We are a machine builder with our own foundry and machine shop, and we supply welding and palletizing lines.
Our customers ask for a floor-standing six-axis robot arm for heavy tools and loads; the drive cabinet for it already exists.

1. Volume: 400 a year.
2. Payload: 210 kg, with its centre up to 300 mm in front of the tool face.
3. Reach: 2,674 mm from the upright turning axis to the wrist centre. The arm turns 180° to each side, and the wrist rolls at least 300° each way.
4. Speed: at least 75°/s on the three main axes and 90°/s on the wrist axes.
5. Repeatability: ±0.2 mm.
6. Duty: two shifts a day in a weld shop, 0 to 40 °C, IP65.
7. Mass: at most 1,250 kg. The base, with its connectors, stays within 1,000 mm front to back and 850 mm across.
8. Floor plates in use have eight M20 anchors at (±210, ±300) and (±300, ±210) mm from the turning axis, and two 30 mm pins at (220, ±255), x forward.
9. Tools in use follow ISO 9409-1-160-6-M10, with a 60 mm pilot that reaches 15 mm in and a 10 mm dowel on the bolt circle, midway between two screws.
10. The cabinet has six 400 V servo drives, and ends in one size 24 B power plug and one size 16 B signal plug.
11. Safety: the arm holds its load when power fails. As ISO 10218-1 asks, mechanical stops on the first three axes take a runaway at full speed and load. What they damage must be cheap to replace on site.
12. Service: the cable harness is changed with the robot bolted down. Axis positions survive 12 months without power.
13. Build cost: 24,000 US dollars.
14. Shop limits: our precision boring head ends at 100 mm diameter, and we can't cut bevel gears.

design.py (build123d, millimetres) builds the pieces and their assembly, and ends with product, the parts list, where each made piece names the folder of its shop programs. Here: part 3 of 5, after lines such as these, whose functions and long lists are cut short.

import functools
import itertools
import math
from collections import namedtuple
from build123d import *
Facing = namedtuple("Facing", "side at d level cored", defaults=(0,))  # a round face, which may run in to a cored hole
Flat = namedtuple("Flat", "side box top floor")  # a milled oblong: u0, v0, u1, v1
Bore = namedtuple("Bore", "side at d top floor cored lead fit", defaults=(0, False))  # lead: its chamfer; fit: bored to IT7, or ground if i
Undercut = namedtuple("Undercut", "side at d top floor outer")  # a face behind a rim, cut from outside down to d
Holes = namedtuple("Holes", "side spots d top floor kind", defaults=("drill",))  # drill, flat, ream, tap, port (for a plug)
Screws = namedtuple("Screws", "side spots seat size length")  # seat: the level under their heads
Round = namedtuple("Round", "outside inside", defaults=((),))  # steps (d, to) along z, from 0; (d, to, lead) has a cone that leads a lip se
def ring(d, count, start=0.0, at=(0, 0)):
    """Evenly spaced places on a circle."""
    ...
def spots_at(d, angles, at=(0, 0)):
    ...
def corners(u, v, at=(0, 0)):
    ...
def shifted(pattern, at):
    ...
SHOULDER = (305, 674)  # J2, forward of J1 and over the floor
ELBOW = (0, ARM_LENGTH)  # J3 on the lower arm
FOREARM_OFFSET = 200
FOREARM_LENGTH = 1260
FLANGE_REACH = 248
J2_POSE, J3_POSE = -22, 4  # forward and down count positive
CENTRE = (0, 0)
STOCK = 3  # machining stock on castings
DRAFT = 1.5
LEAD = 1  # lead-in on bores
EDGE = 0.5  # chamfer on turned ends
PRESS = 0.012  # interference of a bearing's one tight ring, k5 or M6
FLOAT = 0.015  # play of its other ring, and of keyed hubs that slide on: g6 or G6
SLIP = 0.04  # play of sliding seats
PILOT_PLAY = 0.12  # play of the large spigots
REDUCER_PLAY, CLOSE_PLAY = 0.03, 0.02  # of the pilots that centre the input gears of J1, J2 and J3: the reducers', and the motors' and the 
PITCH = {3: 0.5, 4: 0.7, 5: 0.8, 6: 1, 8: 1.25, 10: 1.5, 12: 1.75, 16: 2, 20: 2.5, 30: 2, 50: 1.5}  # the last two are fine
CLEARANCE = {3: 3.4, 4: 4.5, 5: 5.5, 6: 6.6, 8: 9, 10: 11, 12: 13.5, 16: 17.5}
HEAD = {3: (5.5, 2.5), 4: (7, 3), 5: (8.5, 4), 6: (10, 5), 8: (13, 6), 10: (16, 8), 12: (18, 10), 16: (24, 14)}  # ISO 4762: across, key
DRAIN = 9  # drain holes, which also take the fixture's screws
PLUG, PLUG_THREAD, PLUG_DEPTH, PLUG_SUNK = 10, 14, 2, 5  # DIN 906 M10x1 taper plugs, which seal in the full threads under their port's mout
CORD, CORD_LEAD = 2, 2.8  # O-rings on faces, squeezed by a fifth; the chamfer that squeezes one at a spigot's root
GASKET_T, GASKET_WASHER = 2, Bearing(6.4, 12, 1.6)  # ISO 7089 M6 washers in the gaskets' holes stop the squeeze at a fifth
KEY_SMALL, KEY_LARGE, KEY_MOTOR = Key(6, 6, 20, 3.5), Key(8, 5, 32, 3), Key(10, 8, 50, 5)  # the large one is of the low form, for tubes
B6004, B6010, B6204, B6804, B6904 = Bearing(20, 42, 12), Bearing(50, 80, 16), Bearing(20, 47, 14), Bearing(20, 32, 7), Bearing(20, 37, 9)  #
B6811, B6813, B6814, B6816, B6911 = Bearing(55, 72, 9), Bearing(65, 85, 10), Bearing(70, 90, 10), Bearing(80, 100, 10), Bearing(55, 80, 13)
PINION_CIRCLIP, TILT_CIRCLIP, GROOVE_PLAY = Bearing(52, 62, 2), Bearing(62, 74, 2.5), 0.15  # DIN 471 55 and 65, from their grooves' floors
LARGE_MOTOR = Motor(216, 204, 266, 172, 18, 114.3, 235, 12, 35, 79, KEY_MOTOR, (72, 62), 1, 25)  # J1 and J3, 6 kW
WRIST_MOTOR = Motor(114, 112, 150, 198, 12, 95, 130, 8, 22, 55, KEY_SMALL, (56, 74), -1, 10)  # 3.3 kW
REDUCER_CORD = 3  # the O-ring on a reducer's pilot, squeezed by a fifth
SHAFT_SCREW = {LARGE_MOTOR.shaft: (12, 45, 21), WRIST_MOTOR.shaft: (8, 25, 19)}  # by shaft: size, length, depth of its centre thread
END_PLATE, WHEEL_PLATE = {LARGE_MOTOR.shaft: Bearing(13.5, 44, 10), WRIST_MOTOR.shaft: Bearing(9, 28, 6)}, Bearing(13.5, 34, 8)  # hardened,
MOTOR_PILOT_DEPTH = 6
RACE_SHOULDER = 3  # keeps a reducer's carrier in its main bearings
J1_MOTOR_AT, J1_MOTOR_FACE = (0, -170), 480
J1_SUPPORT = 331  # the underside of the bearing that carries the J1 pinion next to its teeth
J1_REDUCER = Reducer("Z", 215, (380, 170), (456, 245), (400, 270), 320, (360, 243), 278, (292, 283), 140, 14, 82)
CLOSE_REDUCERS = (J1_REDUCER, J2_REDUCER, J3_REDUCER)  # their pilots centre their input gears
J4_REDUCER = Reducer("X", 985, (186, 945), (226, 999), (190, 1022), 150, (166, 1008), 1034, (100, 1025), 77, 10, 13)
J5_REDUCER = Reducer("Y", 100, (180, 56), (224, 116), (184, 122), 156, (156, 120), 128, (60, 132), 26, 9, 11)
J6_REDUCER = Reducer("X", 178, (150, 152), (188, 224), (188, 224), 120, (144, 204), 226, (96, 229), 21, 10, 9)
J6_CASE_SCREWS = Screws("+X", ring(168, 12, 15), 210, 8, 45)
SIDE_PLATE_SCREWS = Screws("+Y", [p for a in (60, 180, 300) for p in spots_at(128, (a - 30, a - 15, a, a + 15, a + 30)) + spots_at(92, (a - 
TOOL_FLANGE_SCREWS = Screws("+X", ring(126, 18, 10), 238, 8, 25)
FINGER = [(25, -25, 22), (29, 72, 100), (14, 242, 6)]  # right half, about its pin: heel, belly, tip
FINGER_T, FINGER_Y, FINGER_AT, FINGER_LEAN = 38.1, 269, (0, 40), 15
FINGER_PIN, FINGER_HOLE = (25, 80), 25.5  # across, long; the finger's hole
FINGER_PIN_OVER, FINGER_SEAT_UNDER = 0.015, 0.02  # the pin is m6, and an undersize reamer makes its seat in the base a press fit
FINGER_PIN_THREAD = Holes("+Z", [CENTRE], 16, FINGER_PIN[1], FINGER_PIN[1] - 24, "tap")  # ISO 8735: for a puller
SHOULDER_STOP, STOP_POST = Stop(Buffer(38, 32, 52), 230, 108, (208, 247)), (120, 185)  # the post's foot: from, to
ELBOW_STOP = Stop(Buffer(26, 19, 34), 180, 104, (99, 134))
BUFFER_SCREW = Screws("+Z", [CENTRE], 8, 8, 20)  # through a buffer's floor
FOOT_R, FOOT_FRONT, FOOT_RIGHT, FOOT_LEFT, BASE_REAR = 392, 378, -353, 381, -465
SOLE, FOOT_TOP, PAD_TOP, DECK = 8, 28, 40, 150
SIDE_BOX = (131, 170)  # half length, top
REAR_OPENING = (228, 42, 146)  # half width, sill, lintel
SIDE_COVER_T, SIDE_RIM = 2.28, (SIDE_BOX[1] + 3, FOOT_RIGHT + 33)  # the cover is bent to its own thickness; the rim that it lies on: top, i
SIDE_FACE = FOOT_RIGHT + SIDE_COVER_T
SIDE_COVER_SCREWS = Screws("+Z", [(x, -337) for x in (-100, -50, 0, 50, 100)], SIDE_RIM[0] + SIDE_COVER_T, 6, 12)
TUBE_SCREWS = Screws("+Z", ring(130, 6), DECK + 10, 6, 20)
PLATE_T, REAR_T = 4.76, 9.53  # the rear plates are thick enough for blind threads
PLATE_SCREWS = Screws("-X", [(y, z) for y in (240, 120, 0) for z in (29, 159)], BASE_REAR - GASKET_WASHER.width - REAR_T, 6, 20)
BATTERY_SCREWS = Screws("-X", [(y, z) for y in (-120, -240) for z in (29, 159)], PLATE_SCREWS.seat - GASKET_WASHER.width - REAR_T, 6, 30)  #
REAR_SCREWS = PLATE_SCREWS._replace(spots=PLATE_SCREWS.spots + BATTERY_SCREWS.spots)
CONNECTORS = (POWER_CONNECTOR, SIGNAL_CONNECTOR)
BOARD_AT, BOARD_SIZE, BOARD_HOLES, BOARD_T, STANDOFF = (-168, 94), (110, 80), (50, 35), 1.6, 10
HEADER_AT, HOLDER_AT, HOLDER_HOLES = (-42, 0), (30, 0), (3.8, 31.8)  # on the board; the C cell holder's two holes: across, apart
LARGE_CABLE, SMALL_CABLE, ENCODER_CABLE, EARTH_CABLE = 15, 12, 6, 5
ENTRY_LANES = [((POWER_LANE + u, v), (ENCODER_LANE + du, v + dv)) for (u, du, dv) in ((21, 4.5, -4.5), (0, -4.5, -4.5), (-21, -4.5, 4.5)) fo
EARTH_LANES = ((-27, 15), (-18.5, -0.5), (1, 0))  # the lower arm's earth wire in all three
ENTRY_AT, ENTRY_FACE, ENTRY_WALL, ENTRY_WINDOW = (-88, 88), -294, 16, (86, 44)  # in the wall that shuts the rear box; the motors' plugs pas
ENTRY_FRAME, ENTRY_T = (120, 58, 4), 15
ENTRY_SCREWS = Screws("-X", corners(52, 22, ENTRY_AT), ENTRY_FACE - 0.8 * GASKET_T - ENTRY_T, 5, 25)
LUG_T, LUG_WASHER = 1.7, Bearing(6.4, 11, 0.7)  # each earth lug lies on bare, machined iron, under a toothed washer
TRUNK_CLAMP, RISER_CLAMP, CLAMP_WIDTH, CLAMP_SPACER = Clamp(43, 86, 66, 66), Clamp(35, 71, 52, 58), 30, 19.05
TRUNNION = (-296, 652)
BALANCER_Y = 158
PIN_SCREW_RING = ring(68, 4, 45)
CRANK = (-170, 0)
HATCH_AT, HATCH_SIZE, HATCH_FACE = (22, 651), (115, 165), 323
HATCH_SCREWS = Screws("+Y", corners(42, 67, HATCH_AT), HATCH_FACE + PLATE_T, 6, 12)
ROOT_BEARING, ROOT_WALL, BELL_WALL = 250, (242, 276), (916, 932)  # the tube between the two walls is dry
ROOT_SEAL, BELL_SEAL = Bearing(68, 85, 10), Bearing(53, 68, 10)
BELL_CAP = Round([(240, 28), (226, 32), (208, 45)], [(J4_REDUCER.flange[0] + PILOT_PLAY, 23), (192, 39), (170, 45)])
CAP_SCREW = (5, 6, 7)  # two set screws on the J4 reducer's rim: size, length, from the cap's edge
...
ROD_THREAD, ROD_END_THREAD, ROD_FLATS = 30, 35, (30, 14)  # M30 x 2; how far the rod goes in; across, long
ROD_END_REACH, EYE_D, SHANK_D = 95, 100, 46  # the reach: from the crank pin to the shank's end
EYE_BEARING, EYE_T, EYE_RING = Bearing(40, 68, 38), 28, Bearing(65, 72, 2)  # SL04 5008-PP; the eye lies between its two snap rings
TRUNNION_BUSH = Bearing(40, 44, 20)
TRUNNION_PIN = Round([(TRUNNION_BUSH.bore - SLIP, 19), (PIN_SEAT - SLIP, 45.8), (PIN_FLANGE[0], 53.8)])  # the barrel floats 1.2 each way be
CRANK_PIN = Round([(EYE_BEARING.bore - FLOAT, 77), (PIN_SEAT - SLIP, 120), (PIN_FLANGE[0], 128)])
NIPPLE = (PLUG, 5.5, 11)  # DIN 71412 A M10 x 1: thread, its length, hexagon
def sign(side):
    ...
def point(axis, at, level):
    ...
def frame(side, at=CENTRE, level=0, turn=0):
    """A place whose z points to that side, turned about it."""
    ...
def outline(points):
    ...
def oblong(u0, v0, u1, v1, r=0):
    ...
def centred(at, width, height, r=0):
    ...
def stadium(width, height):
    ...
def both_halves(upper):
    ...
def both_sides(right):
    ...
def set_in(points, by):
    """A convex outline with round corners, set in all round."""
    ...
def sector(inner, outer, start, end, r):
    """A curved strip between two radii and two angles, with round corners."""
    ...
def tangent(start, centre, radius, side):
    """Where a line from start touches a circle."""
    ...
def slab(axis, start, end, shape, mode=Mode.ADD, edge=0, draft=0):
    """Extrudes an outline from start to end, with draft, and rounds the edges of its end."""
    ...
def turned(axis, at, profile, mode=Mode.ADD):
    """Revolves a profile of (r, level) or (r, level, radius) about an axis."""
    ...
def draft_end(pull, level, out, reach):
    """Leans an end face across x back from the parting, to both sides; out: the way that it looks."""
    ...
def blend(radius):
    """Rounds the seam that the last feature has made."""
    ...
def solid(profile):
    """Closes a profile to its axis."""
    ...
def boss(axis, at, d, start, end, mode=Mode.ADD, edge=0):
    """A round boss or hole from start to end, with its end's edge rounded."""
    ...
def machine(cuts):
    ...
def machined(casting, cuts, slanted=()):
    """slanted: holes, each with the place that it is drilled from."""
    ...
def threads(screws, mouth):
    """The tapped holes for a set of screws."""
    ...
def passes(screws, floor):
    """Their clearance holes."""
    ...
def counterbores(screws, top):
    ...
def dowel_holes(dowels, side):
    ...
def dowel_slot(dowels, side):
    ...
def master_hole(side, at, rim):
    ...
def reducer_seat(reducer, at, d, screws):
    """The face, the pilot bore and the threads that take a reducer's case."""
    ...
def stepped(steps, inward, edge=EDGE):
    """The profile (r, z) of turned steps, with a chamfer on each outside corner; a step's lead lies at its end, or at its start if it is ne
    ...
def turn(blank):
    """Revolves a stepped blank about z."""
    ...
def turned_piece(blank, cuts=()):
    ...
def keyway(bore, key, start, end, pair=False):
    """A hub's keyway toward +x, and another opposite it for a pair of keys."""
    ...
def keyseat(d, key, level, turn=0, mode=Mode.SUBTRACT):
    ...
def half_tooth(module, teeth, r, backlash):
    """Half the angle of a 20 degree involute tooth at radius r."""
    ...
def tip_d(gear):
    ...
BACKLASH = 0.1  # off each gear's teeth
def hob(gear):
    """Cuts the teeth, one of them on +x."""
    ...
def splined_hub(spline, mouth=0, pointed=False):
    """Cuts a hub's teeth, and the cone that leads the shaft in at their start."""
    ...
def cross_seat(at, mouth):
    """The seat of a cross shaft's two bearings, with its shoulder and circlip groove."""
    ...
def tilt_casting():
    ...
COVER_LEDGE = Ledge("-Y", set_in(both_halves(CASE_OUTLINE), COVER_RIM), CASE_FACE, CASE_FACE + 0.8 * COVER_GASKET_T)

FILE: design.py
TILT_CUTS = [
    Flat("-Y", (-72, -86, 180, 86), CASE_FACE - STOCK - 1, CASE_FACE), COVER_LEDGE, threads(COVER_SCREWS, CASE_FACE),
    Bore("-Y", CENTRE, B6813.outer - PRESS, CASE_FLOOR, TILT_SHOULDER, TILT_CORED, EDGE, True), Bore("-Y", CENTRE, TILT_SEAL.outer, TILT_SHOULDER, CASE_INNER, TILT_CORED, EDGE, True),
    Bore("-Y", CENTRE, TILT_LIP[0], CASE_INNER, CASE_INNER + TILT_LIP[1] + 1, TILT_CORED), *cross_seat(SECOND_CROSS, CASE_FLOOR),
    Flat("+Y", (90, -90, 160, 90), J5_REDUCER.out + STOCK + 1, J5_REDUCER.out), threads(TONGUE_SCREWS, J5_REDUCER.out), dowel_holes(TONGUE_DOWELS, "+Y"),
    *reducer_seat(J6_REDUCER, CENTRE, TILT_DRUM_D + 4, J6_CASE_SCREWS), Holes("+X", DRESS_THREADS, 6, TILT_COLLAR[1], TILT_COLLAR[1] - 12, "tap")]
TILT_LAST = [*(Holes(side, [at], PLUG, sign(side) * top, sign(side) * floor, "port") for side in ("-Z", "+Z") for at, top, floor in (((140, 0), TILT_DRUM_D / 2, 30), ((35, -101), 80, 46))),
             Holes("+Y", [SECOND_CROSS], PLUG, 47, 10, "port"),  # a key passes it to the screw of the mitre gear below
             master_hole("+Y", (168, 0), TILT_DRUM_D / 2)]


def make_tilt_housing():
    return machined(tilt_casting(), TILT_CUTS + TILT_LAST)


@functools.cache
def side_plate_casting():
    inner = J5_REDUCER.out - STOCK
    with BuildPart() as plate:
        with BuildSketch(mode=Mode.PRIVATE) as shape:
            Circle(SIDE_PLATE_D / 2)
            nose = spots_at(2 * TONGUE[1] + 4, (TONGUE[2] - 1,))[0]
            add(outline(both_halves([(*tangent(nose, CENTRE, SIDE_PLATE_D / 2, 1),), (*nose, 20), (TONGUE[1] + 8, 0, 140)])))
        slab("Y", inner, SIDE_PLATE_FACE, shape.sketch, edge=8, draft=DRAFT)
        turned("Y", CENTRE, solid([(35, SIDE_PLATE_FACE + 1), (32, 143, 6)]), Mode.SUBTRACT)
        for angle in (0, 120, 240):  # pockets between the screws
            slab("Y", SIDE_PLATE_FACE + 1, 146, sector(48, 98, angle - 19, angle + 19, 10), Mode.SUBTRACT, edge=4, draft=5)
    return plate.part


SIDE_PLATE_CUTS = [
    Flat("-Y", (-118, -118, 166, 118), J5_REDUCER.out - STOCK - 1, J5_REDUCER.out), Bore("-Y", CENTRE, J5_REDUCER.spigot[0], J5_REDUCER.out, J5_REDUCER.spigot[1] + 1, 0, LEAD, True),
    dowel_slot(SIDE_PLATE_DOWELS, "-Y"), dowel_holes(TONGUE_DOWELS, "-Y"),
    *[cut for screws in (SIDE_PLATE_SCREWS, TONGUE_SCREWS) for cut in (counterbores(screws, SIDE_PLATE_FACE + 1), passes(screws, J5_REDUCER.out - 1))]]

SIDE_PLATE_LAST = [master_hole("+Z", (0, 140), SIDE_PLATE_D / 2)]

def make_side_plate():
    return machined(side_plate_casting(), SIDE_PLATE_CUTS + SIDE_PLATE_LAST)


COVER_FLATS = [Flat("-Y", box, COVER_FACE, COVER_FACE + COVER_STEP[1]) for box in ((-50, COVER_STEP[0], 170, 92), (-50, -92, 170, -COVER_STEP[0]))]
COVER_FLATS += [Flat("-Y", COVER_PANEL, COVER_FACE, COVER_FACE + 0.8)]
COVER_CUTS = [counterbores(COVER_SCREWS, COVER_FACE - 1), passes(COVER_SCREWS, CASE_FACE + 1)]
COVER_POCKETS = [Holes("+Y", [CENTRE, SECOND_CROSS], 24, CASE_FACE, CASE_FACE - 5, "flat")]  # over the transfer gears' screws


def make_wrist_cover():
    with BuildPart() as cover:
        slab("Y", CASE_FACE, COVER_FACE, both_halves(CASE_OUTLINE), edge=COVER_EDGE)
        machine(COVER_FLATS + COVER_CUTS + COVER_POCKETS)
    return cover.part


# ================================================================ Balancer
@functools.cache
def barrel_room():
    width, height, rear, front = BARREL
    wall, neck = front - BARREL_END, GAS_NECK / 2 - STOCK
    with BuildPart() as room:
        slab("X", rear - 40, wall, stadium(width - 2 * BARREL_WALL, height - 2 * BARREL_WALL), edge=4)
        for k in (1, -1):
            boss("Y", NOSE_PORT, 24, k * width / 2, k * (width / 2 - 16), Mode.SUBTRACT, edge=3)
        turned("X", CENTRE, [(0, 230), (neck, 230), (neck, BARREL_NOSE + 50), (0, BARREL_NOSE + 55)])
    return room.part


@functools.cache
def barrel_casting():
    (width, height, rear, front), (wide, high, r) = BARREL, BARREL_FLANGE
    lean = math.tan(math.radians(DRAFT))
    with BuildPart() as barrel:
        slab("X", rear, front, stadium(width, height), edge=20)
        draft_end("Y", front, 1, width)
        for end in BARREL_BAND:
            slab("X", sum(BARREL_BAND) / 2, end, stadium(width + 4, height + 4), edge=6)
        slab("X", rear - STOCK - 1, rear + BARREL_FLANGE_T, both_halves([(wide / 2, high / 2 - lean * wide / 2, r), (0, high / 2), (-wide / 2, high / 2 - lean * wide / 2, r)]), edge=4)
        blend(6)
        draft_end("Y", rear - STOCK - 0.5, -1, width)
        turned("X", CENTRE, [(0, front - 8), (41, front - 8), (41, front - 3), (35, front + 3, 6), (35, BARREL_NOSE + STOCK - 1, 4), (0, BARREL_NOSE + STOCK + 1)])
        for k in (1, -1):
            turned("Y", CENTRE, solid([(42, k * 60), (38, k * (BARREL_BOSS + STOCK), 3)]))
            blend(8)
            for at in BARREL_PORTS:
                turned("Y", at, solid([(17, k * 55), (15, k * PORT_FACE, 3)]))
                blend(4)
        add(barrel_room(), mode=Mode.SUBTRACT)
        seat = TRUNNION_BUSH.outer / 2 - STOCK  # the bush's seat is cast hollow in the boss that no riser reaches
        turned("Y", CENTRE, solid([(seat, -BARREL_BOSS - STOCK), (seat - 1, TRUNNION_BUSH.width - BARREL_BOSS - STOCK, 3)]), Mode.SUBTRACT)
    return barrel.part


# They take the fixture's screws, and are plugged afterwards
BARREL_JIG = [Holes(side, spots, PLUG, sign(side) * face, sign(side) * 55, "port") for side in ("+Y", "-Y") for spots, face in ((BARREL_PORTS, PORT_FACE), ([NOSE_PORT], BARREL[0] / 2))]
BARREL_CUTS = [
    Flat("-X", (-82, -158, 82, 158), BARREL[2] - STOCK - 1, BARREL[2]), threads(BARREL_SCREWS, BARREL[2]),
    Facing("+X", CENTRE, 76, BARREL_NOSE, GAS_NECK - 2 * STOCK), Bore("+X", CENTRE, GAS_NECK, BARREL_NOSE, BARREL[3] - BARREL_END - 2, GAS_NECK - 2 * STOCK, LEAD, True),
    *[cut for side in ("+Y", "-Y") for cut in (Facing(side, CENTRE, 82, sign(side) * BARREL_BOSS),
                                               Bore(side, CENTRE, TRUNNION_BUSH.outer, sign(side) * BARREL_BOSS, sign(side) * (BARREL_BOSS - TRUNNION_BUSH.width), 0, LEAD, True))]]


def make_balancer_barrel():
    return machined(barrel_casting(), BARREL_JIG + BARREL_CUTS)


@functools.cache
def rod_end_casting():
    """About the crank pin; its shank points to -x."""
    end = -ROD_END_REACH - STOCK
    with BuildPart() as eye:
        turned("X", CENTRE, solid([(SHANK_D / 2, end - 1, 2), (SHANK_D / 2, -52, 20), (EYE_T / 2 - 2, -41)]))
        draft_end("Y", end - 0.5, -1, SHANK_D)
        turned("Y", CENTRE, both_halves([(EYE_BEARING.outer / 2 - STOCK, 0), (EYE_BEARING.outer / 2 - STOCK + 0.5, EYE_T / 2 + STOCK), (EYE_D / 2 - 0.5, EYE_T / 2 + STOCK, 3), (EYE_D / 2, 0)]))
    return eye.part


ROD_END_CUTS = [
    *[Facing(side, CENTRE, EYE_BEARING.outer + 22, sign(side) * EYE_T / 2, EYE_BEARING.outer - 2 * STOCK) for side in ("+Y", "-Y")],
    Bore("+Y", CENTRE, EYE_BEARING.outer - 2 * PRESS, EYE_T / 2, -EYE_T / 2 - STOCK - 1, EYE_BEARING.outer - 2 * STOCK, EDGE, True),
    Facing("-X", CENTRE, SHANK_D + 4, -ROD_END_REACH), threads(Screws("-X", [CENTRE], -ROD_END_REACH, ROD_THREAD, ROD_END_THREAD), -ROD_END_REACH)]


def make_rod_end():
    return machined(rod_end_casting(), ROD_END_CUTS)


# ================================================================ Gears, shafts and pins
def pinion_blank(gear, motor, hub_d, steps=()):
    """It slides on over the key; a screw and an end plate in its counterbore hold it against the shaft's shoulder."""
    seat = max(motor.reach - PINION_GAP + 4, gear.end - 96)
    return Round([*steps, (hub_d, gear.start), (tip_d(gear), gear.end)], [(motor.shaft, seat), (END_PLATE[motor.shaft].outer + 1, gear.end)])


def transfer_blank(gear):
    length = CROSS_BEARINGS[0] - TRANSFER_AT
    return Round([(tip_d(gear), gear.end), (33, length - 3), (NOSE, length)], [(END_PLATE[WRIST_MOTOR.shaft].outer + 1, TRANSFER_RECESS), (INNER_D, length)])


J1_SHOULDER = J1_MOTOR_FACE - PINION_GAP - J1_SUPPORT  # the J1 pinion's bearing lies between it and a circlip
J1_CLIP = J1_SHOULDER - B6911.width
Gear = namedtuple("Gear", "blank spur bore key pair", defaults=(0, None, False))
GEARS = {
    "J1 pinion": Gear(pinion_blank(J1_PINION, LARGE_MOTOR, 62, [(B6911.bore - 1, J1_CLIP - 8), (B6911.bore + PRESS, J1_SHOULDER)]), J1_PINION, LARGE_MOTOR.shaft, LARGE_MOTOR.key),
    "J4 pinion": Gear(pinion_blank(J4_PINION, WRIST_MOTOR, 40), J4_PINION, WRIST_MOTOR.shaft, WRIST_MOTOR.key),
    "J5 pinion": Gear(pinion_blank(J5_PINION, WRIST_MOTOR, 40), J5_PINION, WRIST_MOTOR.shaft, WRIST_MOTOR.key),
    "J6 pinion": Gear(pinion_blank(J6_PINION, WRIST_MOTOR, 40), J6_PINION, WRIST_MOTOR.shaft, WRIST_MOTOR.key),
    "J1 centre gear": Gear(J1_WHEEL_BLANK, J1_WHEEL),
    "J4 wheel": Gear(Round([(tip_d(J4_WHEEL), J4_WHEEL.end), (76, ROOT_BEARING - J4_WHEEL_AT), (B6814.bore + PRESS, ROOT_BEARING + B6814.width - J4_WHEEL_AT), (ROOT_SEAL.bore, 84, 2)],
                           [(B6811.outer + FLOAT, B6811.width), (HUB_SEAL.outer, HUB_SEAL_AT + HUB_SEAL.width - J4_WHEEL_AT), (56, 40), (46, OUTER_SHAFT.start - J4_WHEEL_AT), (OUTER_D, 84)]),
                     J4_WHEEL, OUTER_D, KEY_LARGE),
    "J5 wheel": Gear(Round([(tip_d(J5_WHEEL), J5_WHEEL.end), (60, J4_WHEEL_AT - J5_WHEEL_AT), (B6811.bore + PRESS, J4_WHEEL_AT + B6811.width - J5_WHEEL_AT), (HUB_SEAL.bore, 64, 1.5)],
                           [(B6204.outer - PRESS, WHEEL_BEARING + B6204.width - J5_WHEEL_AT), (35, MIDDLE_SHAFT.start - J5_WHEEL_AT), (MIDDLE_D, 64)]), J5_WHEEL, MIDDLE_D, KEY_LARGE),
    "J6 wheel": Gear(Round([(NOSE, 2), (38, J6_WHEEL.start), (tip_d(J6_WHEEL), J6_WHEEL.end), (WHEEL_SEAL.bore, 41, 1.5), (28, WHEEL_BEARING - J6_WHEEL_AT)],
                           [(INNER_D, WHEEL_BEARING - J6_WHEEL_AT)]), J6_WHEEL, INNER_D, KEY_SMALL),
    "First transfer gear": Gear(transfer_blank(SUN_GEAR), SUN_GEAR, INNER_D, KEY_SMALL, True),
    "Second transfer gear": Gear(transfer_blank(PLANET_GEAR), PLANET_GEAR, INNER_D, KEY_SMALL, True)}
SHAFT_SCREWS = {name[:2]: Screws("+Z", [CENTRE], PINION_GAP + gear.blank.inside[0][1] + END_PLATE[gear.bore].width, *SHAFT_SCREW[gear.bore][:2])
                for name, gear in GEARS.items() if "pinion" in name}  # J2 and J3 as J1
WHEEL_SCREWS = J1_WHEEL_SCREWS._replace(seat=J1_WHEEL_SCREWS.seat - J1_WHEEL_BOTTOM)
J1_GROOVES = [Undercut("-Z", CENTRE, PINION_CIRCLIP.bore, J1_CLIP - PINION_CIRCLIP.width - GROOVE_PLAY, J1_CLIP, PINION_CIRCLIP.outer),
              Undercut("-Z", CENTRE, 58, J1_SHOULDER + 3, J1_PINION.start, 64)]  # for the circlip, and for the hob's run-out
CENTRE_GEAR_CUTS = [passes(WHEEL_SCREWS, 2)]
TRANSFER_CUTS = [Holes("-Z", PULLER_HOLES, 8, 0, SUN_GEAR.end + 3, "tap")]


def spur_gear(name, cuts=()):
    gear = GEARS[name]
    with BuildPart() as wheel:
        turn(gear.blank)
        if gear.key:
            keyway(gear.bore, gear.key, -1, gear.blank.outside[-1][1] + 1, gear.pair)
        machine(cuts)
        hob(gear.spur)
    return wheel.part


def make_j1_pinion():
    return spur_gear("J1 pinion", J1_GROOVES)


def make_j4_pinion():
    return spur_gear("J4 pinion")


def make_j5_pinion():
    return spur_gear("J5 pinion")


def make_j6_pinion():
    return spur_gear("J6 pinion")


def make_j1_centre_gear():
    return spur_gear("J1 centre gear", CENTRE_GEAR_CUTS)


def make_j4_wheel():
    return spur_gear("J4 wheel")


def make_j5_wheel():
    return spur_gear("J5 wheel")


def make_j6_wheel():
    return spur_gear("J6 wheel")


def make_first_transfer_gear():
    return spur_gear("First transfer gear", TRANSFER_CUTS)


def make_second_transfer_gear():
    return spur_gear("Second transfer gear", TRANSFER_CUTS)


def shaft_seats(shaft):
    """The profile of its seats, up to the neck."""
    steps = [(d, end - shaft.start, *lead) for d, end, *lead in shaft.steps]
    return stepped(steps, 1) if len(steps[-1]) > 2 else stepped(steps, 1)[:-2] + [(steps[-1][0] / 2, steps[-1][1])]


def shaft_profile(shaft):
    """With the neck, and the blank of its spline, which ends in a 60 degree cone."""
    spline, r = shaft_spline(shaft), tip_d(shaft.spline) / 2
    neck = [(r - SPLINE_NOSE, spline.start - SPLINE_NECK), (r - SPLINE_NOSE, spline.start)]
    return [*shaft_seats(shaft), *neck, (r, spline.start), (r, spline.end - SPLINE_NOSE / math.tan(math.radians(30))), (r - SPLINE_NOSE, spline.end)]


def shaft_spline(shaft):
    return shaft.spline._replace(start=shaft.spline.start - shaft.start, end=shaft.spline.end - shaft.start)


def shaft_seat(shaft):
    """The key's seat: the shaft's diameter there, the key and its middle."""
    key, level = shaft.key
    return round(shaft.steps[0][0]), key, level - shaft.start


def screw_hole(side, end, screws=GEAR_SCREW):
    """The centre thread for the screw that holds a gear; the shaft ends 1 short of the gear's face."""
    return Holes(side, [CENTRE], screws.size, end, end - sign(side) * (screws.length - screws.seat - 1 + 2 * PITCH[screws.size]), "tap")


CROSS_SEATS = [(INNER_D, KEY_SMALL, level - CROSS_START, turn) for level in CROSS_KEYS for turn in KEY_PAIR]
CROSS_CUTS = [screw_hole("-Z", 0), screw_hole("+Z", CROSS_SHAFT.outside[-1][1])]
MITRE_SEATS = [(INNER_D, KEY_SMALL, -MITRE_KEY - MITRE_START, turn) for turn in KEY_PAIR]
MITRE_SPLINE = INNER_SPLINE._replace(start=0, end=MITRE_SOCKET - 4)
MITRE_CUTS = [screw_hole("+Z", MITRE_SHAFT.outside[-1][1])]


def drive_shaft(shaft):
    spline = shaft_spline(shaft)
    with BuildPart() as tube:
        turned("Z", CENTRE, [(shaft.bore / 2, 0), *shaft_profile(shaft), (shaft.bore / 2, spline.end)])
        keyseat(*shaft_seat(shaft))
        hob(spline)
    return tube.part


def make_inner_shaft():
    return drive_shaft(INNER_SHAFT)


def make_middle_shaft():
    return drive_shaft(MIDDLE_SHAFT)


def make_outer_shaft():
    return drive_shaft(OUTER_SHAFT)


def make_cross_shaft():
    with BuildPart() as shaft:
        turn(CROSS_SHAFT)
        for seat in CROSS_SEATS:
            keyseat(*seat)
        machine(CROSS_CUTS)
    return shaft.part


def make_mitre_shaft():
    with BuildPart() as shaft:
        turn(MITRE_SHAFT)
        boss("Z", CENTRE, INNER_HUB, 0, MITRE_SOCKET, Mode.SUBTRACT)
        splined_hub(MITRE_SPLINE, MITRE_MOUTH)
        for seat in MITRE_SEATS:
            keyseat(*seat)
        machine(MITRE_CUTS)
    return shaft.part


def make_mitre_spacer():
    return turned_piece(MITRE_SPACER)


def end_plate(size):
    with BuildPart() as plate:
        turned("Z", CENTRE, [(size.bore / 2, 0), (size.outer / 2, 0), (size.outer / 2, size.width - EDGE), (size.outer / 2 - EDGE, size.width), (size.bore / 2, size.width)])
    return plate.part


def make_large_end_plate():
    return end_plate(END_PLATE[LARGE_MOTOR.shaft])


def make_small_end_plate():
    return end_plate(END_PLATE[WRIST_MOTOR.shaft])


def make_wheel_end_plate():
    return end_plate(WHEEL_PLATE)


def make_seal_ring():
    return turned_piece(SEAL_RING)


def make_tube_guard():
    (bore, length), = TUBE_GUARD.inside
    with BuildPart() as guard:
        turned("Z", CENTRE, stepped(TUBE_GUARD.outside, 1) + [(bore / 2, length, GUARD_BELL), (bore / 2, EDGE), (bore / 2 + EDGE, 0)])
    return guard.part


def flange_holes(blank, spots, size):
    """Clearance holes through the flange at the top of a turned pin."""
    return [Holes("+Z", spots, CLEARANCE[size], blank.outside[-1][1], blank.outside[-2][1] - 1)]


TRUNNION_PIN_CUTS = flange_holes(TRUNNION_PIN, PIN_SCREW_RING, 8)
CRANK_PIN_END, GREASE_WAY = CRANK_PIN.outside[-1][1], CRANK_PIN.outside[0][1] - EYE_BEARING.width / 2  # it meets the groove in the bearing's inner ring
CRANK_PIN_CUTS = [*flange_holes(CRANK_PIN, PIN_SCREW_RING, 8), Holes("+Z", [CENTRE], NIPPLE[0], CRANK_PIN_END, GREASE_WAY - 3, "port"),
                  Holes("+X", [(0, GREASE_WAY)], 4, EYE_BEARING.bore / 2, 0)]
CABLE_TUBE_CUTS = [Holes("+Z", TUBE_SCREWS.spots, CLEARANCE[TUBE_SCREWS.size], CABLE_TUBE.outside[1][1], CABLE_TUBE.outside[0][1] - 1)]
BELL_CAP_CUTS = [Holes(side, [(0, CAP_SCREW[2])], CAP_SCREW[0], sign(side) * BELL_CAP.outside[0][0] / 2, sign(side) * (BELL_CAP.inside[0][0] / 2 - 2), "tap") for side in ("+X", "-Y")]
FLANGE_T = FLANGE_REACH - J6_REDUCER.out
FLANGE_SCREWS = TOOL_FLANGE_SCREWS._replace(side="+Z", seat=TOOL_FLANGE_SCREWS.seat - J6_REDUCER.out)
TOOL_FLANGE_CUTS = [counterbores(FLANGE_SCREWS, FLANGE_T), passes(FLANGE_SCREWS, -1), Holes("+Z", TOOL_THREADS, 10, FLANGE_T, -3, "tap"), Holes("+Z", TOOL_DOWEL, 10, FLANGE_T, FLANGE_T - 15, "ream"),
                    dowel_slot(FLANGE_DOWELS._replace(joint=0), "-Z"), master_hole("+X", (0, FLANGE_T / 2), TOOL_FLANGE.outside[0][0] / 2)]


def make_trunnion_pin():
    return turned_piece(TRUNNION_PIN, TRUNNION_PIN_CUTS)


def make_crank_pin():
    return turned_piece(CRANK_PIN, CRANK_PIN_CUTS)


def make_cable_tube():
    return turned_piece(CABLE_TUBE, CABLE_TUBE_CUTS)


def make_bell_cap():
    return turned_piece(BELL_CAP, BELL_CAP_CUTS)


def make_tool_flange():
    return turned_piece(TOOL_FLANGE, TOOL_FLANGE_CUTS)


# ================================================================ Plates
Plate = namedtuple("Plate", "thickness outline windows holes drilled", defaults=((), ()))  # holes: (d, spots), cut with the outline
PLATE_OUTLINE, BATTERY_OUTLINE = oblong(-252, 19, 252, 167, 8), oblong(-252, 19, -96, 167, 8)
BATTERY_WINDOW = centred(BOARD_AT, BOARD_SIZE[0] + 6, BOARD_SIZE[1] + 12, 5)
CONNECTOR_SCREWS = Screws("-X", [p for connector in CONNECTORS for p in corners(*connector.holes, connector.at)], PLATE_SCREWS.seat - 5, 4, 10)
BOARD_SPOTS, BATTERY_INSIDE = corners(*BOARD_HOLES, BOARD_AT), BATTERY_SCREWS.seat + REAR_T
BOARD_SCREWS = Screws("+X", BOARD_SPOTS, BATTERY_INSIDE + STANDOFF + BOARD_T, 3, 6)


def through(screws, thickness):
    return Holes("+Z", screws.spots, CLEARANCE[screws.size], thickness, -1)


PLATES = {
    "Connector plate": Plate(REAR_T, PLATE_OUTLINE, [*(centred(connector.at, *connector.cutout, 3) for connector in CONNECTORS), BATTERY_WINDOW],
                             drilled=[through(REAR_SCREWS, REAR_T), Holes("-Z", CONNECTOR_SCREWS.spots, 4, 0, 6.4, "tap")]),
    "Plate gasket": Plate(GASKET_T, PLATE_OUTLINE, [oblong(-REAR_OPENING[0], REAR_OPENING[1], REAR_OPENING[0], REAR_OPENING[2], 14)], [(GASKET_WASHER.outer, REAR_SCREWS.spots)]),
    "Battery cover": Plate(REAR_T, BATTERY_OUTLINE, [], drilled=[through(BATTERY_SCREWS, REAR_T), Holes("+Z", BOARD_SPOTS, 3, REAR_T, REAR_T - 7, "tap")]),
    "Battery gasket": Plate(GASKET_T, BATTERY_OUTLINE, [BATTERY_WINDOW], [(GASKET_WASHER.outer, BATTERY_SCREWS.spots)]),
    "Clamp spacer": Plate(CLAMP_SPACER, centred(CENTRE, CLAMP_WIDTH, TRUNK_CLAMP.length, 4), [], drilled=[Holes("+Z", ring(TRUNK_CLAMP.pitch, 2, 90), CLEARANCE[6], CLAMP_SPACER, -1)]),
    "Cover gasket": Plate(COVER_GASKET_T, set_in(COVER_LEDGE.points, 0.4), [both_halves(COVER_GASKET_WINDOW)], [(CLEARANCE[5], COVER_SCREWS.spots)]),
    "Arm hatch": Plate(PLATE_T, centred(HATCH_AT, *HATCH_SIZE, 22), [], [(CLEARANCE[6], HATCH_SCREWS.spots)]),
    "Stop finger": Plate(FINGER_T, both_sides(FINGER), [], drilled=[Holes("+Z", [CENTRE], FINGER_HOLE, FINGER_T, -1)]),
    "Barrel lid": Plate(BARREL_LID_T, centred(CENTRE, *BARREL_FLANGE), [], drilled=[through(BARREL_SCREWS, BARREL_LID_T), through(SPRING_SCREWS, BARREL_LID_T), Holes("+Z", [CENTRE], GAS_COUPLING[0] + 0.5, BARREL_LID_T, -1)])}


def flat_piece(name):
    plate = PLATES[name]
    with BuildPart() as sheet:
        with BuildSketch():
            add(outline(plate.outline))
            for window in plate.windows:
                add(outline(window), mode=Mode.SUBTRACT)
            for d, spots in plate.holes:
                with Locations(*spots):
                    Circle(d / 2, mode=Mode.SUBTRACT)
        extrude(amount=plate.thickness)
        machine(plate.drilled)
    return sheet.part

def make_connector_plate():
    return flat_piece("Connector plate")


def make_plate_gasket():
    return flat_piece("Plate gasket")


def make_battery_cover():
    return flat_piece("Battery cover")


def make_battery_gasket():
    return flat_piece("Battery gasket")


def make_clamp_spacer():
    return flat_piece("Clamp spacer")


def make_cover_gasket():
    return flat_piece("Cover gasket")


def make_arm_hatch():
    return flat_piece("Arm hatch")


def make_barrel_lid():
    return flat_piece("Barrel lid")


def make_side_cover():
    """It shuts the hand hole through which the harness is changed."""
    t, (top, inner) = SIDE_COVER_T, SIDE_RIM
    with BuildPart() as cover:
        slab("X", -SIDE_BOX[0], SIDE_BOX[0], [(FOOT_RIGHT, SOLE + 2), (SIDE_FACE, SOLE + 2), (SIDE_FACE, top, t), (inner, top), (inner, top + t), (FOOT_RIGHT, top + t, 2 * t)])
        machine([passes(SIDE_COVER_SCREWS, top)])
    return cover.part


def make_battery_board():
    with BuildPart() as board:
        with BuildSketch():
            Rectangle(*BOARD_SIZE)
            with Locations(*corners(*BOARD_HOLES)):
                Circle(3.2 / 2, mode=Mode.SUBTRACT)
            with Locations(*ring(HOLDER_HOLES[1], 2, 90, HOLDER_AT)):
                Circle(HOLDER_HOLES[0] / 2, mode=Mode.SUBTRACT)
        extrude(amount=BOARD_T)
    return board.part


CRANK_AT = spots_at(2 * CRANK[0], (-J2_POSE,), SHOULDER)[0]
ROD_REACH = math.dist(CRANK_AT, TRUNNION)
BARREL_SLOPE = math.degrees(math.atan2(TRUNNION[1] - CRANK_AT[1], CRANK_AT[0] - TRUNNION[0]))
GAS_ROOM = (GAS_BODY.outside[-1][1] - GAS_GUIDE - GAS_STROKE - GAS_PISTON[1], GAS_BODY.outside[-1][1] - GAS_GUIDE)
ROD_LENGTH = round(math.dist(SHOULDER, TRUNNION) + CRANK[0] - GAS_RESERVE - ROD_END_REACH - BARREL[2] - GAS_ROOM[0])  # to its shoulder
ROD_START = ROD_REACH - ROD_END_REACH - ROD_LENGTH


# ================================================================ Bought: the gas spring, along z from the body's base or from the piston; the eye's bearing
GAS_THREADS = threads(SPRING_SCREWS._replace(side="-Z", seat=-BARREL_LID_T), 0)


def make_gas_spring_body():
    (start, end), bore, guide = GAS_ROOM, GAS_PISTON[0] / 2, GAS_ROD / 2 + SLIP
    with BuildPart() as body:
        turned("Z", CENTRE, solid(stepped(GAS_BODY.outside, 1, 2 * LEAD)))
        turned("Z", CENTRE, solid([(bore, start), (bore, end), (guide, end), (guide, GAS_BODY.outside[-1][1])]), Mode.SUBTRACT)
        boss("Z", CENTRE, GAS_COUPLING[0], 0, -GAS_COUPLING[1], edge=2)
        machine([GAS_THREADS])
    return body.part


def make_gas_spring_rod():
    across, length = ROD_FLATS
    with BuildPart() as rod:
        turn(Round([(GAS_PISTON[0] - 2 * SLIP, GAS_PISTON[1]), (GAS_ROD, ROD_LENGTH), (26, ROD_LENGTH + 5), (ROD_THREAD, ROD_LENGTH + ROD_END_THREAD)]))
        for k in (1, -1):
            slab("X", k * GAS_ROD / 2, k * across / 2, oblong(-GAS_ROD, ROD_LENGTH - 3 - length, GAS_ROD, ROD_LENGTH - 3), Mode.SUBTRACT)
    return rod.part


def make_eye_outer_ring():
    with BuildPart() as part:
        add(outer_ring(EYE_BEARING))
        for k in (1, -1):
            start = (EYE_BEARING.width + k * EYE_T) / 2
            turned("Z", CENTRE, oblong(EYE_RING.bore / 2, start, EYE_RING.outer / 2, start + k * (EYE_RING.width + 0.15)), Mode.SUBTRACT)
    return part.part


def make_grease_nipple():
    size, length, across = NIPPLE
    with BuildPart() as nipple:
        turned("Z", CENTRE, solid([(size / 2 - 0.6, -length), (size / 2, 0.6 - length), (size / 2, 3), (3.6, 3), (2.45, 4.4), (2.45, 5.8), (3.25, 6.8), (3.25, 7.9), (1.6, 10.5)]))
        slab("Z", 0, 3, ring(across / math.cos(math.pi / 6), 6, 30))
        boss("Z", CENTRE, 2.5, -length, 3, Mode.SUBTRACT)
    return nipple.part


# ================================================================ Hard stops
def make_stop_finger():
    return flat_piece("Stop finger")


def make_finger_pin():
    r, length = (FINGER_PIN[0] + FINGER_PIN_OVER) / 2, FINGER_PIN[1]
    with BuildPart() as pin:
        turned("Z", CENTRE, solid([(r - 0.8, 0), (r, 3), (r, length - 1), (r - 1, length)]))
        machine([FINGER_PIN_THREAD])
    return pin.part


def buffer_cup(buffer):
    with BuildPart() as cup:
        turned("Z", CENTRE, solid([(buffer.d / 2, 0), (buffer.d / 2, buffer.length - EDGE), (buffer.d / 2 - EDGE, buffer.length)]))
        machine([Holes("+Z", [CENTRE], buffer.bore, buffer.length, BUFFER_SCREW.seat, "flat"), passes(BUFFER_SCREW, 0)])
    return cup.part


def make_shoulder_buffer():
    return buffer_cup(SHOULDER_STOP.buffer)


def make_elbow_buffer():
    return buffer_cup(ELBOW_STOP.buffer)


# ================================================================ Bought: servo motors, shaft toward +z from the flange's face
def motor_room(motor):
    return 2 * round(motor.body * 0.42)


def motor_stack(motor):
    """Where the stator, the brake and the two bearings lie."""
    return (-26, 62 - motor.length), (54 - motor.length, 22 - motor.length), (-16, 4 - motor.length)


def motor_sockets(motor):
    """The mouths of the angled power socket and of the encoder socket, on the +x side. Where the first opens rearward, the second is angled to open beside it."""
    encoder = (motor.cap[0] / 2 + 16, 0, -motor.length - 40) if motor.plug > 0 else (motor.cap[0] / 2 + 14, 0, -motor.length - 62)
    return (motor.body / 2 + 24, 0, 42 - motor.length + motor.plug * 34), encoder


def motor_flange(motor):
    with BuildSketch(mode=Mode.PRIVATE) as flange:
        Rectangle(motor.square, motor.square)
        Circle(motor.corner / 2, mode=Mode.INTERSECT)
        fillet(flange.vertices(), 8)
    return flange.sketch


def o_ring(r, level=0):
    with BuildPart() as seal, Locations((0, 0, level)):
        Torus(r, CORD / 2)
    return seal.part


def cord_groove(axis, r, face):
    turned(axis, CENTRE, oblong(r - 0.7 * CORD, face - 0.8 * CORD, r + 0.7 * CORD, face + 1), Mode.SUBTRACT)


def motor_seal(motor):
    return o_ring(motor.pilot / 2 + 5, -0.3 * CORD)


def motor_case(motor):
    half, (cap_d, cap_length), back = motor.body / 2, motor.cap, -motor.length
    notch = HEAD[motor.screw][0] / 2 + 1.5
    inner = motor.circle / 2 / math.sqrt(2) - notch
    quarter = [(half, inner - 6, 8), (half - 7, inner), (inner, inner, notch), (inner, half - 7), (inner - 6, half, 8)]
    section = [(*(((u, v), (-v, u), (-u, -v), (v, -u))[k]), *r) for k in range(4) for u, v, *r in quarter]
    power, encoder = motor_sockets(motor)
    with BuildPart() as case:
        slab("Z", 0, -motor.flange, motor_flange(motor))
        slab("Z", -motor.flange, back, section)
        boss("Z", CENTRE, motor.pilot - (SLIP if motor is WRIST_MOTOR else CLOSE_PLAY), 0, MOTOR_PILOT_DEPTH - 1)
        turned("Z", CENTRE, solid([(cap_d / 2 + 5, back), (cap_d / 2 + 5, back - 24, 3), (cap_d / 2, back - 24), (cap_d / 2, back - cap_length, 4)]))
        slab("X", half - 1, half + 6, centred((0, 42 - motor.length), cap_d * 0.7, cap_d * 0.7, 5), edge=2)
        boss("X", (0, 42 - motor.length), cap_d * 0.5, half, power[0] + 14, edge=5)
        boss("Z", power[:2], 22, 42 - motor.length, power[2], edge=2)
        if motor.plug > 0:
            boss("X", encoder[1:], 18, cap_d / 2 - 4, encoder[0], edge=2)
        else:
            boss("X", (0, back - 40), 21, cap_d / 2 - 4, encoder[0] + 11, edge=4)
            boss("Z", encoder[:2], 18, back - 40, encoder[2], edge=2)
        cord_groove("Z", motor.pilot / 2 + 5, 0)
        room, seat = motor_room(motor) / 2, motor.shaft
        turned("Z", CENTRE, solid([(motor.shaft / 2 + 4.5, 6), (motor.shaft / 2 + 4.5, -2), (seat, -2), (seat, -18), (room, -18), (room, back + 20), (seat, back + 20), (seat, back + 4),
                                   (cap_d / 2 - 10, back + 4), (cap_d / 2 - 10, back - cap_length + 8)]), Mode.SUBTRACT)
        machine([Holes("-Z", ring(motor.circle, 4, 45), CLEARANCE[motor.screw], -motor.flange, 1)])
    return case.part


def sleeve(bore, outer, start, end):
    with BuildPart() as part:
        turned("Z", CENTRE, oblong(bore / 2, start, outer / 2, end))
    return part.part


def motor_stator(motor):
    return sleeve(motor_room(motor) * 0.6 + 1.6, motor_room(motor), *motor_stack(motor)[0])


def motor_brake(motor):
    return sleeve(motor.shaft + 1, motor_room(motor), *motor_stack(motor)[1])


def motor_bearing(motor):
    return sleeve(motor.shaft + 0.1, 2 * motor.shaft, 0, 14)


def motor_encoder(motor):
    return sleeve(motor.shaft / 2 + 0.2, motor.cap[0] - 20, -motor.length - 40, -motor.length - 8)


def centre_thread(motor):
    size, _, depth = SHAFT_SCREW[motor.shaft]
    return Holes("+Z", [CENTRE], size, motor.reach, motor.reach - depth, "tap")


def motor_rotor(motor):
    (front, rear), r, core = motor_stack(motor)[0], (motor.shaft - SLIP / 2) / 2, motor_room(motor) * 0.3
    with BuildPart() as rotor:
        turned("Z", CENTRE, solid([(r - 1, motor.reach), (r, motor.reach - 1), (r, PINION_GAP), (r + 4, PINION_GAP), (r + 4, -1), (r, -1), (r, front - 4),
                                   (core, front - 4), (core, rear + 4), (r, rear + 4), (r, 2 - motor.length), (motor.shaft / 4, 2 - motor.length), (motor.shaft / 4, -motor.length - 38)]))
        keyseat(motor.shaft, motor.key, motor.reach - motor.key.length / 2 - 4, mode=Mode.ADD)
        machine([centre_thread(motor)])
    return rotor.part


def motor_bearings(motor):
    return [Pos(0, 0, level) for level in motor_stack(motor)[2]]


# ================================================================ Bought: cycloidal reducers, on their joint's axis
def races(reducer):
    """Where the two angular-contact main bearings start."""
    return reducer.pilot[1] + 4, reducer.head[1] - 3 - reducer.race


def pilot_play(reducer):
    return REDUCER_PLAY if reducer in CLOSE_REDUCERS else PILOT_PLAY


def reducer_case(reducer, screws):
    (pilot, low), (flange, shoulder), (nose, high), (head, neck) = reducer.pilot, reducer.flange, reducer.nose, reducer.head
    race, pins, (first, second) = reducer.core / 2 + reducer.race, reducer.core / 2 + 0.5, races(reducer)
    r, groove = (pilot - pilot_play(reducer)) / 2, pilot / 2 - 0.8 * REDUCER_CORD
    outside = [(r - 1, low), (r, low + 1), (r, reducer.seat - 9), (groove, reducer.seat - 9), (groove, reducer.seat - 5), (r, reducer.seat - 5), (r, reducer.seat),
               (flange / 2, reducer.seat), (flange / 2, shoulder)]
    outside += [(nose / 2, shoulder), (nose / 2, high)] if high > shoulder else []
    inside = [(pins, low), (pins, first), (race, first), (race, first + reducer.race), (pins, first + reducer.race), (pins, second), (race, second), (race, neck - 3),
              (pins, neck - 3), (pins, neck - 1), (head / 2 + 0.6, neck - 1), (head / 2 + 0.6, high)]
    with BuildPart() as case:
        turned(reducer.axis, CENTRE, outside + inside[::-1])
        if sign(screws.side) < 0:
            machine([threads(screws, reducer.seat)])
        else:
            machine([passes(screws, reducer.seat - 1), *([counterbores(screws, shoulder)] if screws.seat < shoulder else [])])
    return case.part


def reducer_seal(reducer):
    with BuildPart() as seal, Locations(frame("+" + reducer.axis, level=reducer.seat - 7)):
        Torus(reducer.pilot[0] / 2 - 0.3 * REDUCER_CORD, REDUCER_CORD / 2)
    return seal.part


def output_r(reducer):
    """Of the O-ring in its output face: between the spigot and the screws, or round screws that pass through the carrier."""
    return reducer.head[0] / 2 - 7 if reducer is J4_REDUCER else reducer.spigot[0] / 2 + 4.5


def output_seal(reducer):
    return o_ring(output_r(reducer), reducer.out - 0.3 * CORD)


def collar(reducer, d, zero=0, toward=1, axis="Z", play=0, mode=Mode.ADD):
    """The bearing that keeps a reducer's input in its carrier."""
    start, end = (toward * (reducer.pilot[1] + level - zero) for level in (14 - play, 22 + play))
    turned(axis, CENTRE, oblong(d / 2, start, reducer.bore / 2 + 4 + play, end), mode)


def reducer_bearing(reducer):
    return sleeve(reducer.core - 2 * RACE_SHOULDER + 0.1, reducer.core + 2 * reducer.race, 0, reducer.race)


def reducer_bearings(reducer):
    return [frame("+" + reducer.axis, level=level) for level in races(reducer)]


def reducer_carrier(reducer, screws, dowels=None, holds_input=True):
    (head, neck), (spigot, end), low = reducer.head, reducer.spigot, reducer.pilot[1] + 1
    r = (spigot - (SLIP if spigot < 100 else REDUCER_PLAY if reducer is J1_REDUCER else PILOT_PLAY) * (end > reducer.out)) / 2
    profile = [(reducer.bore / 2, low), (reducer.core / 2, low), *([(reducer.core / 2, neck), (head / 2, neck)] if head > reducer.core else []), (head / 2, reducer.out), (r, reducer.out),
               *([(r, end - EDGE), (r - EDGE, end)] if end > reducer.out else [(r, end)]), (reducer.bore / 2, end)]
    with BuildPart() as carrier:
        turned(reducer.axis, CENTRE, profile)
        for level in races(reducer):
            turned(reducer.axis, CENTRE, oblong(reducer.core / 2 - RACE_SHOULDER, level - SLIP, reducer.core / 2 + 1, level + reducer.race + SLIP), Mode.SUBTRACT)
        if holds_input:
            collar(reducer, reducer.bore - 2, axis=reducer.axis, play=SLIP, mode=Mode.SUBTRACT)
        if reducer is J6_REDUCER:  # capped, as the tool flange is open in its middle
            boss(reducer.axis, CENTRE, reducer.bore + 2, reducer.out, end)
        else:
            cord_groove(reducer.axis, output_r(reducer), reducer.out)
        if reducer is J4_REDUCER:  # with a passage for its grease
            machine([counterbores(screws, low), passes(screws, reducer.out), Holes("+X", [WRIST_PORT], DRAIN, reducer.out, low)])
        else:
            machine([threads(screws, reducer.out)])
        machine([dowel_holes(dowels, dowels.side)] if dowels else [])
    return carrier.part


def make_j1_input():
    d, bore, start, end = J1_INPUT
    with BuildPart() as gear:
        turned("Z", CENTRE, oblong(bore / 2, start, (d - SLIP) / 2, end))
        collar(J1_REDUCER, bore)
        machine([threads(J1_WHEEL_SCREWS, end)])
    return gear.part


def input_gear(reducer, face):
    """The input gear of J2 and J3, which is screwed to the motor's shaft and goes in with it; z counts from the motor's face."""
    motor, end = LARGE_MOTOR, reducer.out - face - 2
    with BuildPart() as gear:
        boss("Z", CENTRE, reducer.bore - 0.4, PINION_GAP, end)
        boss("Z", CENTRE, motor.shaft, 0, motor.reach + 2, Mode.SUBTRACT)
        keyway(motor.shaft, motor.key, 0, motor.reach)
        machine([counterbores(SHAFT_SCREWS["J1"], end), passes(SHAFT_SCREWS["J1"], motor.reach)])
    return gear.part


def make_j4_input():
    d, bore, start, end = J4_INPUT
    with BuildPart() as gear:
        turned("Z", CENTRE, oblong(bore / 2, start, d / 2, end))
        collar(J4_REDUCER, bore)
        splined_hub(OUTER_SPLINE._replace(start=start, end=end), 3.5, True)
    return gear.part


def input_shaft(reducer, apex, gear, shim, screws):
    """The input shaft of J5 and J6, with a shoulder and a centre thread for its bevel gear; z counts toward the gear's apex."""
    seat, shoulder = gear.bore[-2][1] + 1, gear.hub[-1][1] + shim.width
    with BuildPart() as shaft:
        turned("Z", CENTRE, solid([(shim.bore / 2 - EDGE, -seat), (shim.bore / 2 - FLOAT / 2, -seat - EDGE), (shim.bore / 2 - FLOAT / 2, apex + 2 - reducer.out)]))
        boss("Z", CENTRE, shim.outer, -shoulder, -shoulder - 4)
        collar(reducer, 0, apex, -1)
        if gear.spline:
            hob(gear.spline._replace(start=gear.spline.start + 0.1))
        else:
            for turn in KEY_PAIR:
                keyseat(INNER_D, KEY_SMALL, -MITRE_KEY, turn)
        machine([input_thread(gear, screws)])
    return shaft.part


def input_thread(gear, screws):
    return screw_hole("+Z", -gear.bore[-2][1] - 1, screws)


# ================================================================ Bought: gears, bearings and fasteners
def bevel_gear(gear):
    """A lapped bevel gear behind its apex, one tooth on +x; the spiral is left straight"""
    m, cone = BEVEL_MODULE, math.atan2(gear.teeth, gear.mate)
    heel = m * gear.teeth / 2 / math.sin(cone)
    toe, virtual = heel - gear.face, gear.teeth / math.cos(cone)

    def place(distance, height):
        return distance * (math.sin(cone) + height / heel * math.cos(cone)), distance * (height / heel * math.sin(cone) - math.cos(cone))

    def steps(rows, start):
        ends = [start] + [-end for _, end in rows]
        return [p for (d, _), a, b in zip(rows, ends, ends[1:]) for p in ((d / 2, a), (d / 2, b))]

    def gap(distance):
        pitch, flank = m * virtual / 2, []
        for height in (-1.25 * m, -0.6 * m, 0, 0.6 * m, 1.3 * m):
            angle = math.pi / virtual - half_tooth(m, virtual, pitch + height, 1.5 * BACKLASH)
            r, z = place(distance, (pitch + height) * math.cos(angle) - pitch)
            flank.append((r, (pitch + height) * math.sin(angle) * distance / heel, z))
        return Wire.make_polygon(flank + [(r, -v, z) for r, v, z in flank[::-1]])

    front = -gear.bore[0][1]
    rim = [(place(toe, -1.6 * m)[0], front), place(toe, m), place(heel, m), place(heel, -2 * m)]
    with BuildPart() as wheel:
        turned("Z", CENTRE, rim + steps(gear.hub, rim[-1][1]) + steps(gear.bore[1:], front)[::-1])
        if gear.spline:
            splined_hub(gear.spline, 3 if gear is J5_BEVEL_PINION else 2, gear is J5_BEVEL_PINION)
        else:
            keyway(INNER_D, KEY_SMALL, -gear.hub[-1][1], 0, True)
        with PolarLocations(0, gear.teeth, 180 / gear.teeth):
            add(Solid.make_loft([gap(toe - 1), gap(heel + 1)], ruled=True), mode=Mode.SUBTRACT)
    return wheel.part


def raceway(bearing, play):
    """The inner ring's shoulders and groove, which the balls fill."""
    depth, width = (bearing.outer - bearing.bore) / 2, bearing.width
    shoulder, groove = bearing.bore / 2 + 0.36 * depth + 8 * play, bearing.bore / 2 + 0.18 * depth + play
    return [(shoulder, 0), (shoulder, 0.3 * width + play), (groove, 0.3 * width + play), (groove, 0.7 * width - play), (shoulder, 0.7 * width - play), (shoulder, width)]


def inner_ring(bearing):
    with BuildPart() as part:
        turned("Z", CENTRE, [(bearing.bore / 2, bearing.width), (bearing.bore / 2, 0), *raceway(bearing, 0)])
    return part.part


def outer_ring(bearing):
    """With its balls, and its seals just under its faces."""
    r, width, inside = bearing.outer / 2, bearing.width, raceway(bearing, SLIP)
    lip = r - (bearing.outer - bearing.bore) / 8
    with BuildPart() as part:
        turned("Z", CENTRE, [(lip, width - 0.4), (lip, width), (r, width), (r, 0), (lip, 0), (lip, 0.4), (inside[0][0], 0.4), *inside[1:-1], (inside[-1][0], width - 0.4)])
    return part.part


def bush(size):
    return sleeve(size.bore, size.outer, 0, size.width)


def parallel_key(key):
    with BuildPart() as bar:
        with BuildSketch():
            SlotOverall(key.length, key.width)
        extrude(amount=key.height)
    return bar.part


def circlip(size):
    with BuildPart() as clip:
        turned("Z", CENTRE, oblong(size.inside / 2, 0, size.groove / 2, size.thickness))
        slab("Z", -1, 4, oblong(-size.bore / 12, -size.bore, size.bore / 12, 0), Mode.SUBTRACT)
    return clip.part


def shaft_ring(size):
    """A circlip or snap ring in a shaft's groove."""
    with BuildPart() as clip:
        turned("Z", CENTRE, oblong(size.bore / 2, 0, size.outer / 2, size.width))
        slab("Z", -1, 4, oblong(-size.bore / 18, -size.outer, size.bore / 18, 0), Mode.SUBTRACT)
    return clip.part


def make_pinion_nut():
    bore, outer, width = PINION_NUT
    with BuildPart() as nut:
        turn(Round([(60, 3), (outer, width)], [(bore, width)]))
        with PolarLocations(outer / 2, 4), Locations((0, 0, width / 2 + 1.5)):
            Box(5, 6, width - 3, mode=Mode.SUBTRACT)
    return nut.part


def lip_seal(size, dust_lip=False):
    """DIN 3760 A, or AS with a dust lip; the grease lies toward -z."""
    r, outer, width = size.bore / 2, size.outer / 2, size.width
    back = [(r, width), (r + 1.5, width - 2)] if dust_lip else [(r + 2, width)]
    with BuildPart() as seal:
        turned("Z", CENTRE, [(outer, 0), (outer, width), *back, (r, 3), (r + 1.5, 1), (r + 3, width - 2.5), (outer - 1.5, width - 2.5), (outer - 1.5, 0)])
    return seal.part


def socket(across, top, depth):
    slab("Z", top, top - depth, ring(across / math.cos(math.pi / 6), 6), Mode.SUBTRACT)


@functools.cache
def cap_screw(size, length):
    head, key = HEAD[size]
    with BuildPart() as screw:
        turned("Z", CENTRE, solid([(size / 2 - 0.5, -length), (size / 2, 0.5 - length), (size / 2, 0), (head / 2, 0), (head / 2, 0.9 * size), (head / 2 - 0.09 * size, size)]))
        socket(key, size, 0.55 * size)
    return screw.part


def screw(screws):
    return cap_screw(screws.size, screws.length)


def make_cap_set_screw():
    size, length, _ = CAP_SCREW
    with BuildPart() as grub:
        turned("Z", CENTRE, solid([(size / 2 - 0.6, -length), (size / 2, 0.6 - length), (size / 2, 0)]))
        socket(size / 2, 0, 2.3)
    return grub.part


def dowel(dowels):
    return turned_piece(Round([(dowels.d, dowels.length)]))


def make_grease_plug():
    with BuildPart() as plug:
        boss("Z", CENTRE, PLUG, 0, -8)
        socket(5, 0, 4)
    return plug.part


def make_standoff():
    with BuildPart() as post:
        slab("Z", 0, STANDOFF, ring(5.5 / math.cos(math.pi / 6), 6))
        boss("Z", CENTRE, 3, 0, -6)
        boss("Z", CENTRE, 3, STANDOFF, STANDOFF - 7, Mode.SUBTRACT)
    return post.part


def make_earth_lug():
    with BuildPart() as lug:
        slab("Z", 0, LUG_T, oblong(-5, -5, 12, 5, 4))
        boss("X", (0, 3), 5.5, 10, 18)
        boss("Z", CENTRE, 6.4, -1, 2, Mode.SUBTRACT)
    return lug.part


def clamp_half(clamp):
    """It lies on z = 0, and the bundle runs over it along x."""
    with BuildPart() as half:
        slab("Z", 0, clamp.height / 2, centred(CENTRE, CLAMP_WIDTH, clamp.length, 4))
        turned("X", (0, clamp.height / 2), solid([(clamp.bore / 2 + 2, -CLAMP_WIDTH / 2), (clamp.bore / 2, 2 - CLAMP_WIDTH / 2), (clamp.bore / 2, CLAMP_WIDTH / 2 - 2),
                                                  (clamp.bore / 2 + 2, CLAMP_WIDTH / 2)]), Mode.SUBTRACT)
        machine([Holes("+Z", ring(clamp.pitch, 2, 90), CLEARANCE[6], clamp.height, 0)])
    return half.part


def make_entry_frame():
    """It parts along its middle, so that the harness goes in with its plugs on."""
    with BuildPart() as entry:
        slab("X", ENTRY_SCREWS.seat, ENTRY_SCREWS.seat + ENTRY_T, centred(ENTRY_AT, *ENTRY_FRAME))
        slab("X", ENTRY_SCREWS.seat, ENTRY_FACE, centred(ENTRY_AT, *ENTRY_WINDOW), Mode.SUBTRACT)
        machine([passes(ENTRY_SCREWS, ENTRY_FACE)])
    return entry.part


def make_entry_gasket():
    with BuildPart() as gasket:
        slab("X", ENTRY_FACE - 0.9 * GASKET_T, ENTRY_FACE + 0.1 * GASKET_T, centred(ENTRY_AT, *ENTRY_FRAME))
        slab("X", ENTRY_SCREWS.seat, ENTRY_FACE + 1, centred(ENTRY_AT, *ENTRY_WINDOW), Mode.SUBTRACT)
        machine([passes(ENTRY_SCREWS, ENTRY_FACE + 1)])
    return gasket.part


def make_entry_grommets():
    """They are slit, and grip the cables."""
    sizes = [LARGE_CABLE] * 3 + [SMALL_CABLE] * 3 + [ENCODER_CABLE] * 6 + [EARTH_CABLE]
    lanes = [power for power, _ in ENTRY_LANES] + [encoder for _, encoder in ENTRY_LANES] + [EARTH_LANES[0]]
    with BuildPart() as grommets:
        slab("X", ENTRY_SCREWS.seat, ENTRY_SCREWS.seat + ENTRY_T, centred(ENTRY_AT, *ENTRY_WINDOW))
        machine([shifted(Holes("-X", [lane], d, ENTRY_SCREWS.seat, ENTRY_FACE), ENTRY_AT) for d, lane in zip(sizes, lanes)])
    return grommets.part


def connector_housing(connector):
    """A bulkhead housing with its keyed insert and locking lever."""
    length = connector.flange[0]
    with BuildPart() as housing:
        slab("Z", 0.8 * GASKET_T, 5, centred(CENTRE, *connector.flange))
        slab("Z", 5, 29, centred(CENTRE, length - 20, 43, 5))
        slab("Z", 29, 20, centred(CENTRE, length - 28, 35, 3), Mode.SUBTRACT)
        slab("Z", 3, -20, centred(CENTRE, length - 35, 34, 2))
        slab("Y", 21, 30, oblong(-40, 14, 40, 24, 3))
        machine([Holes("+Z", corners(*connector.holes), CLEARANCE[4], 5, 0)])
    return housing.part


def connector_gasket(connector):
    with BuildPart() as gasket:
        slab("Z", 0.9 * GASKET_T, -0.1 * GASKET_T, centred(CENTRE, *connector.flange))
        slab("Z", GASKET_T, -GASKET_T, centred(CENTRE, connector.flange[0] - 34, 35, 2), Mode.SUBTRACT)
        machine([Holes("+Z", corners(*connector.holes), CLEARANCE[4], GASKET_T, -GASKET_T)])
    return gasket.part


# ================================================================ Where things stand
FLOOR = Location()
J2 = Pos(point("Y", SHOULDER, 0))
ARM = J2 * Rot(0, J2_POSE, 0)
ARM_TOP = ARM * Pos(point("Y", ELBOW, 0))
J3 = ARM_TOP * Rot(0, J3_POSE, 0)
J4 = J3 * Pos(0, 0, FOREARM_OFFSET)
J5 = J4 * Pos(FOREARM_LENGTH, 0, 0)
BALANCER = Pos(point("Y", TRUNNION, BALANCER_Y)) * Rot(0, BARREL_SLOPE, 0)


def meshed(first, turn, second, bearing):
    """How far a spur gear is turned to mesh with the first, from which it lies at that bearing."""
    return bearing + 180 - (180 - first.teeth * (bearing - turn)) / second.teeth


def bearing_of(at):
    return math.degrees(math.atan2(at[1] - FOREARM_OFFSET, at[0]))


def along(place, level):
    return place * Pos(0, 0, level)


# Each shaft's z is its axis, and its x points at its keys and at one tooth of its gears.
OUTER, MIDDLE, INNER = J4 * frame("+X"), J4 * frame("+X"), J4 * frame("+X", turn=180)
J5_CROWN = J5 * frame("-Y", turn=180 + 180 / J5_BEVEL_WHEEL.teeth)
FIRST_TURN = 180 + 180 / MITRE.teeth
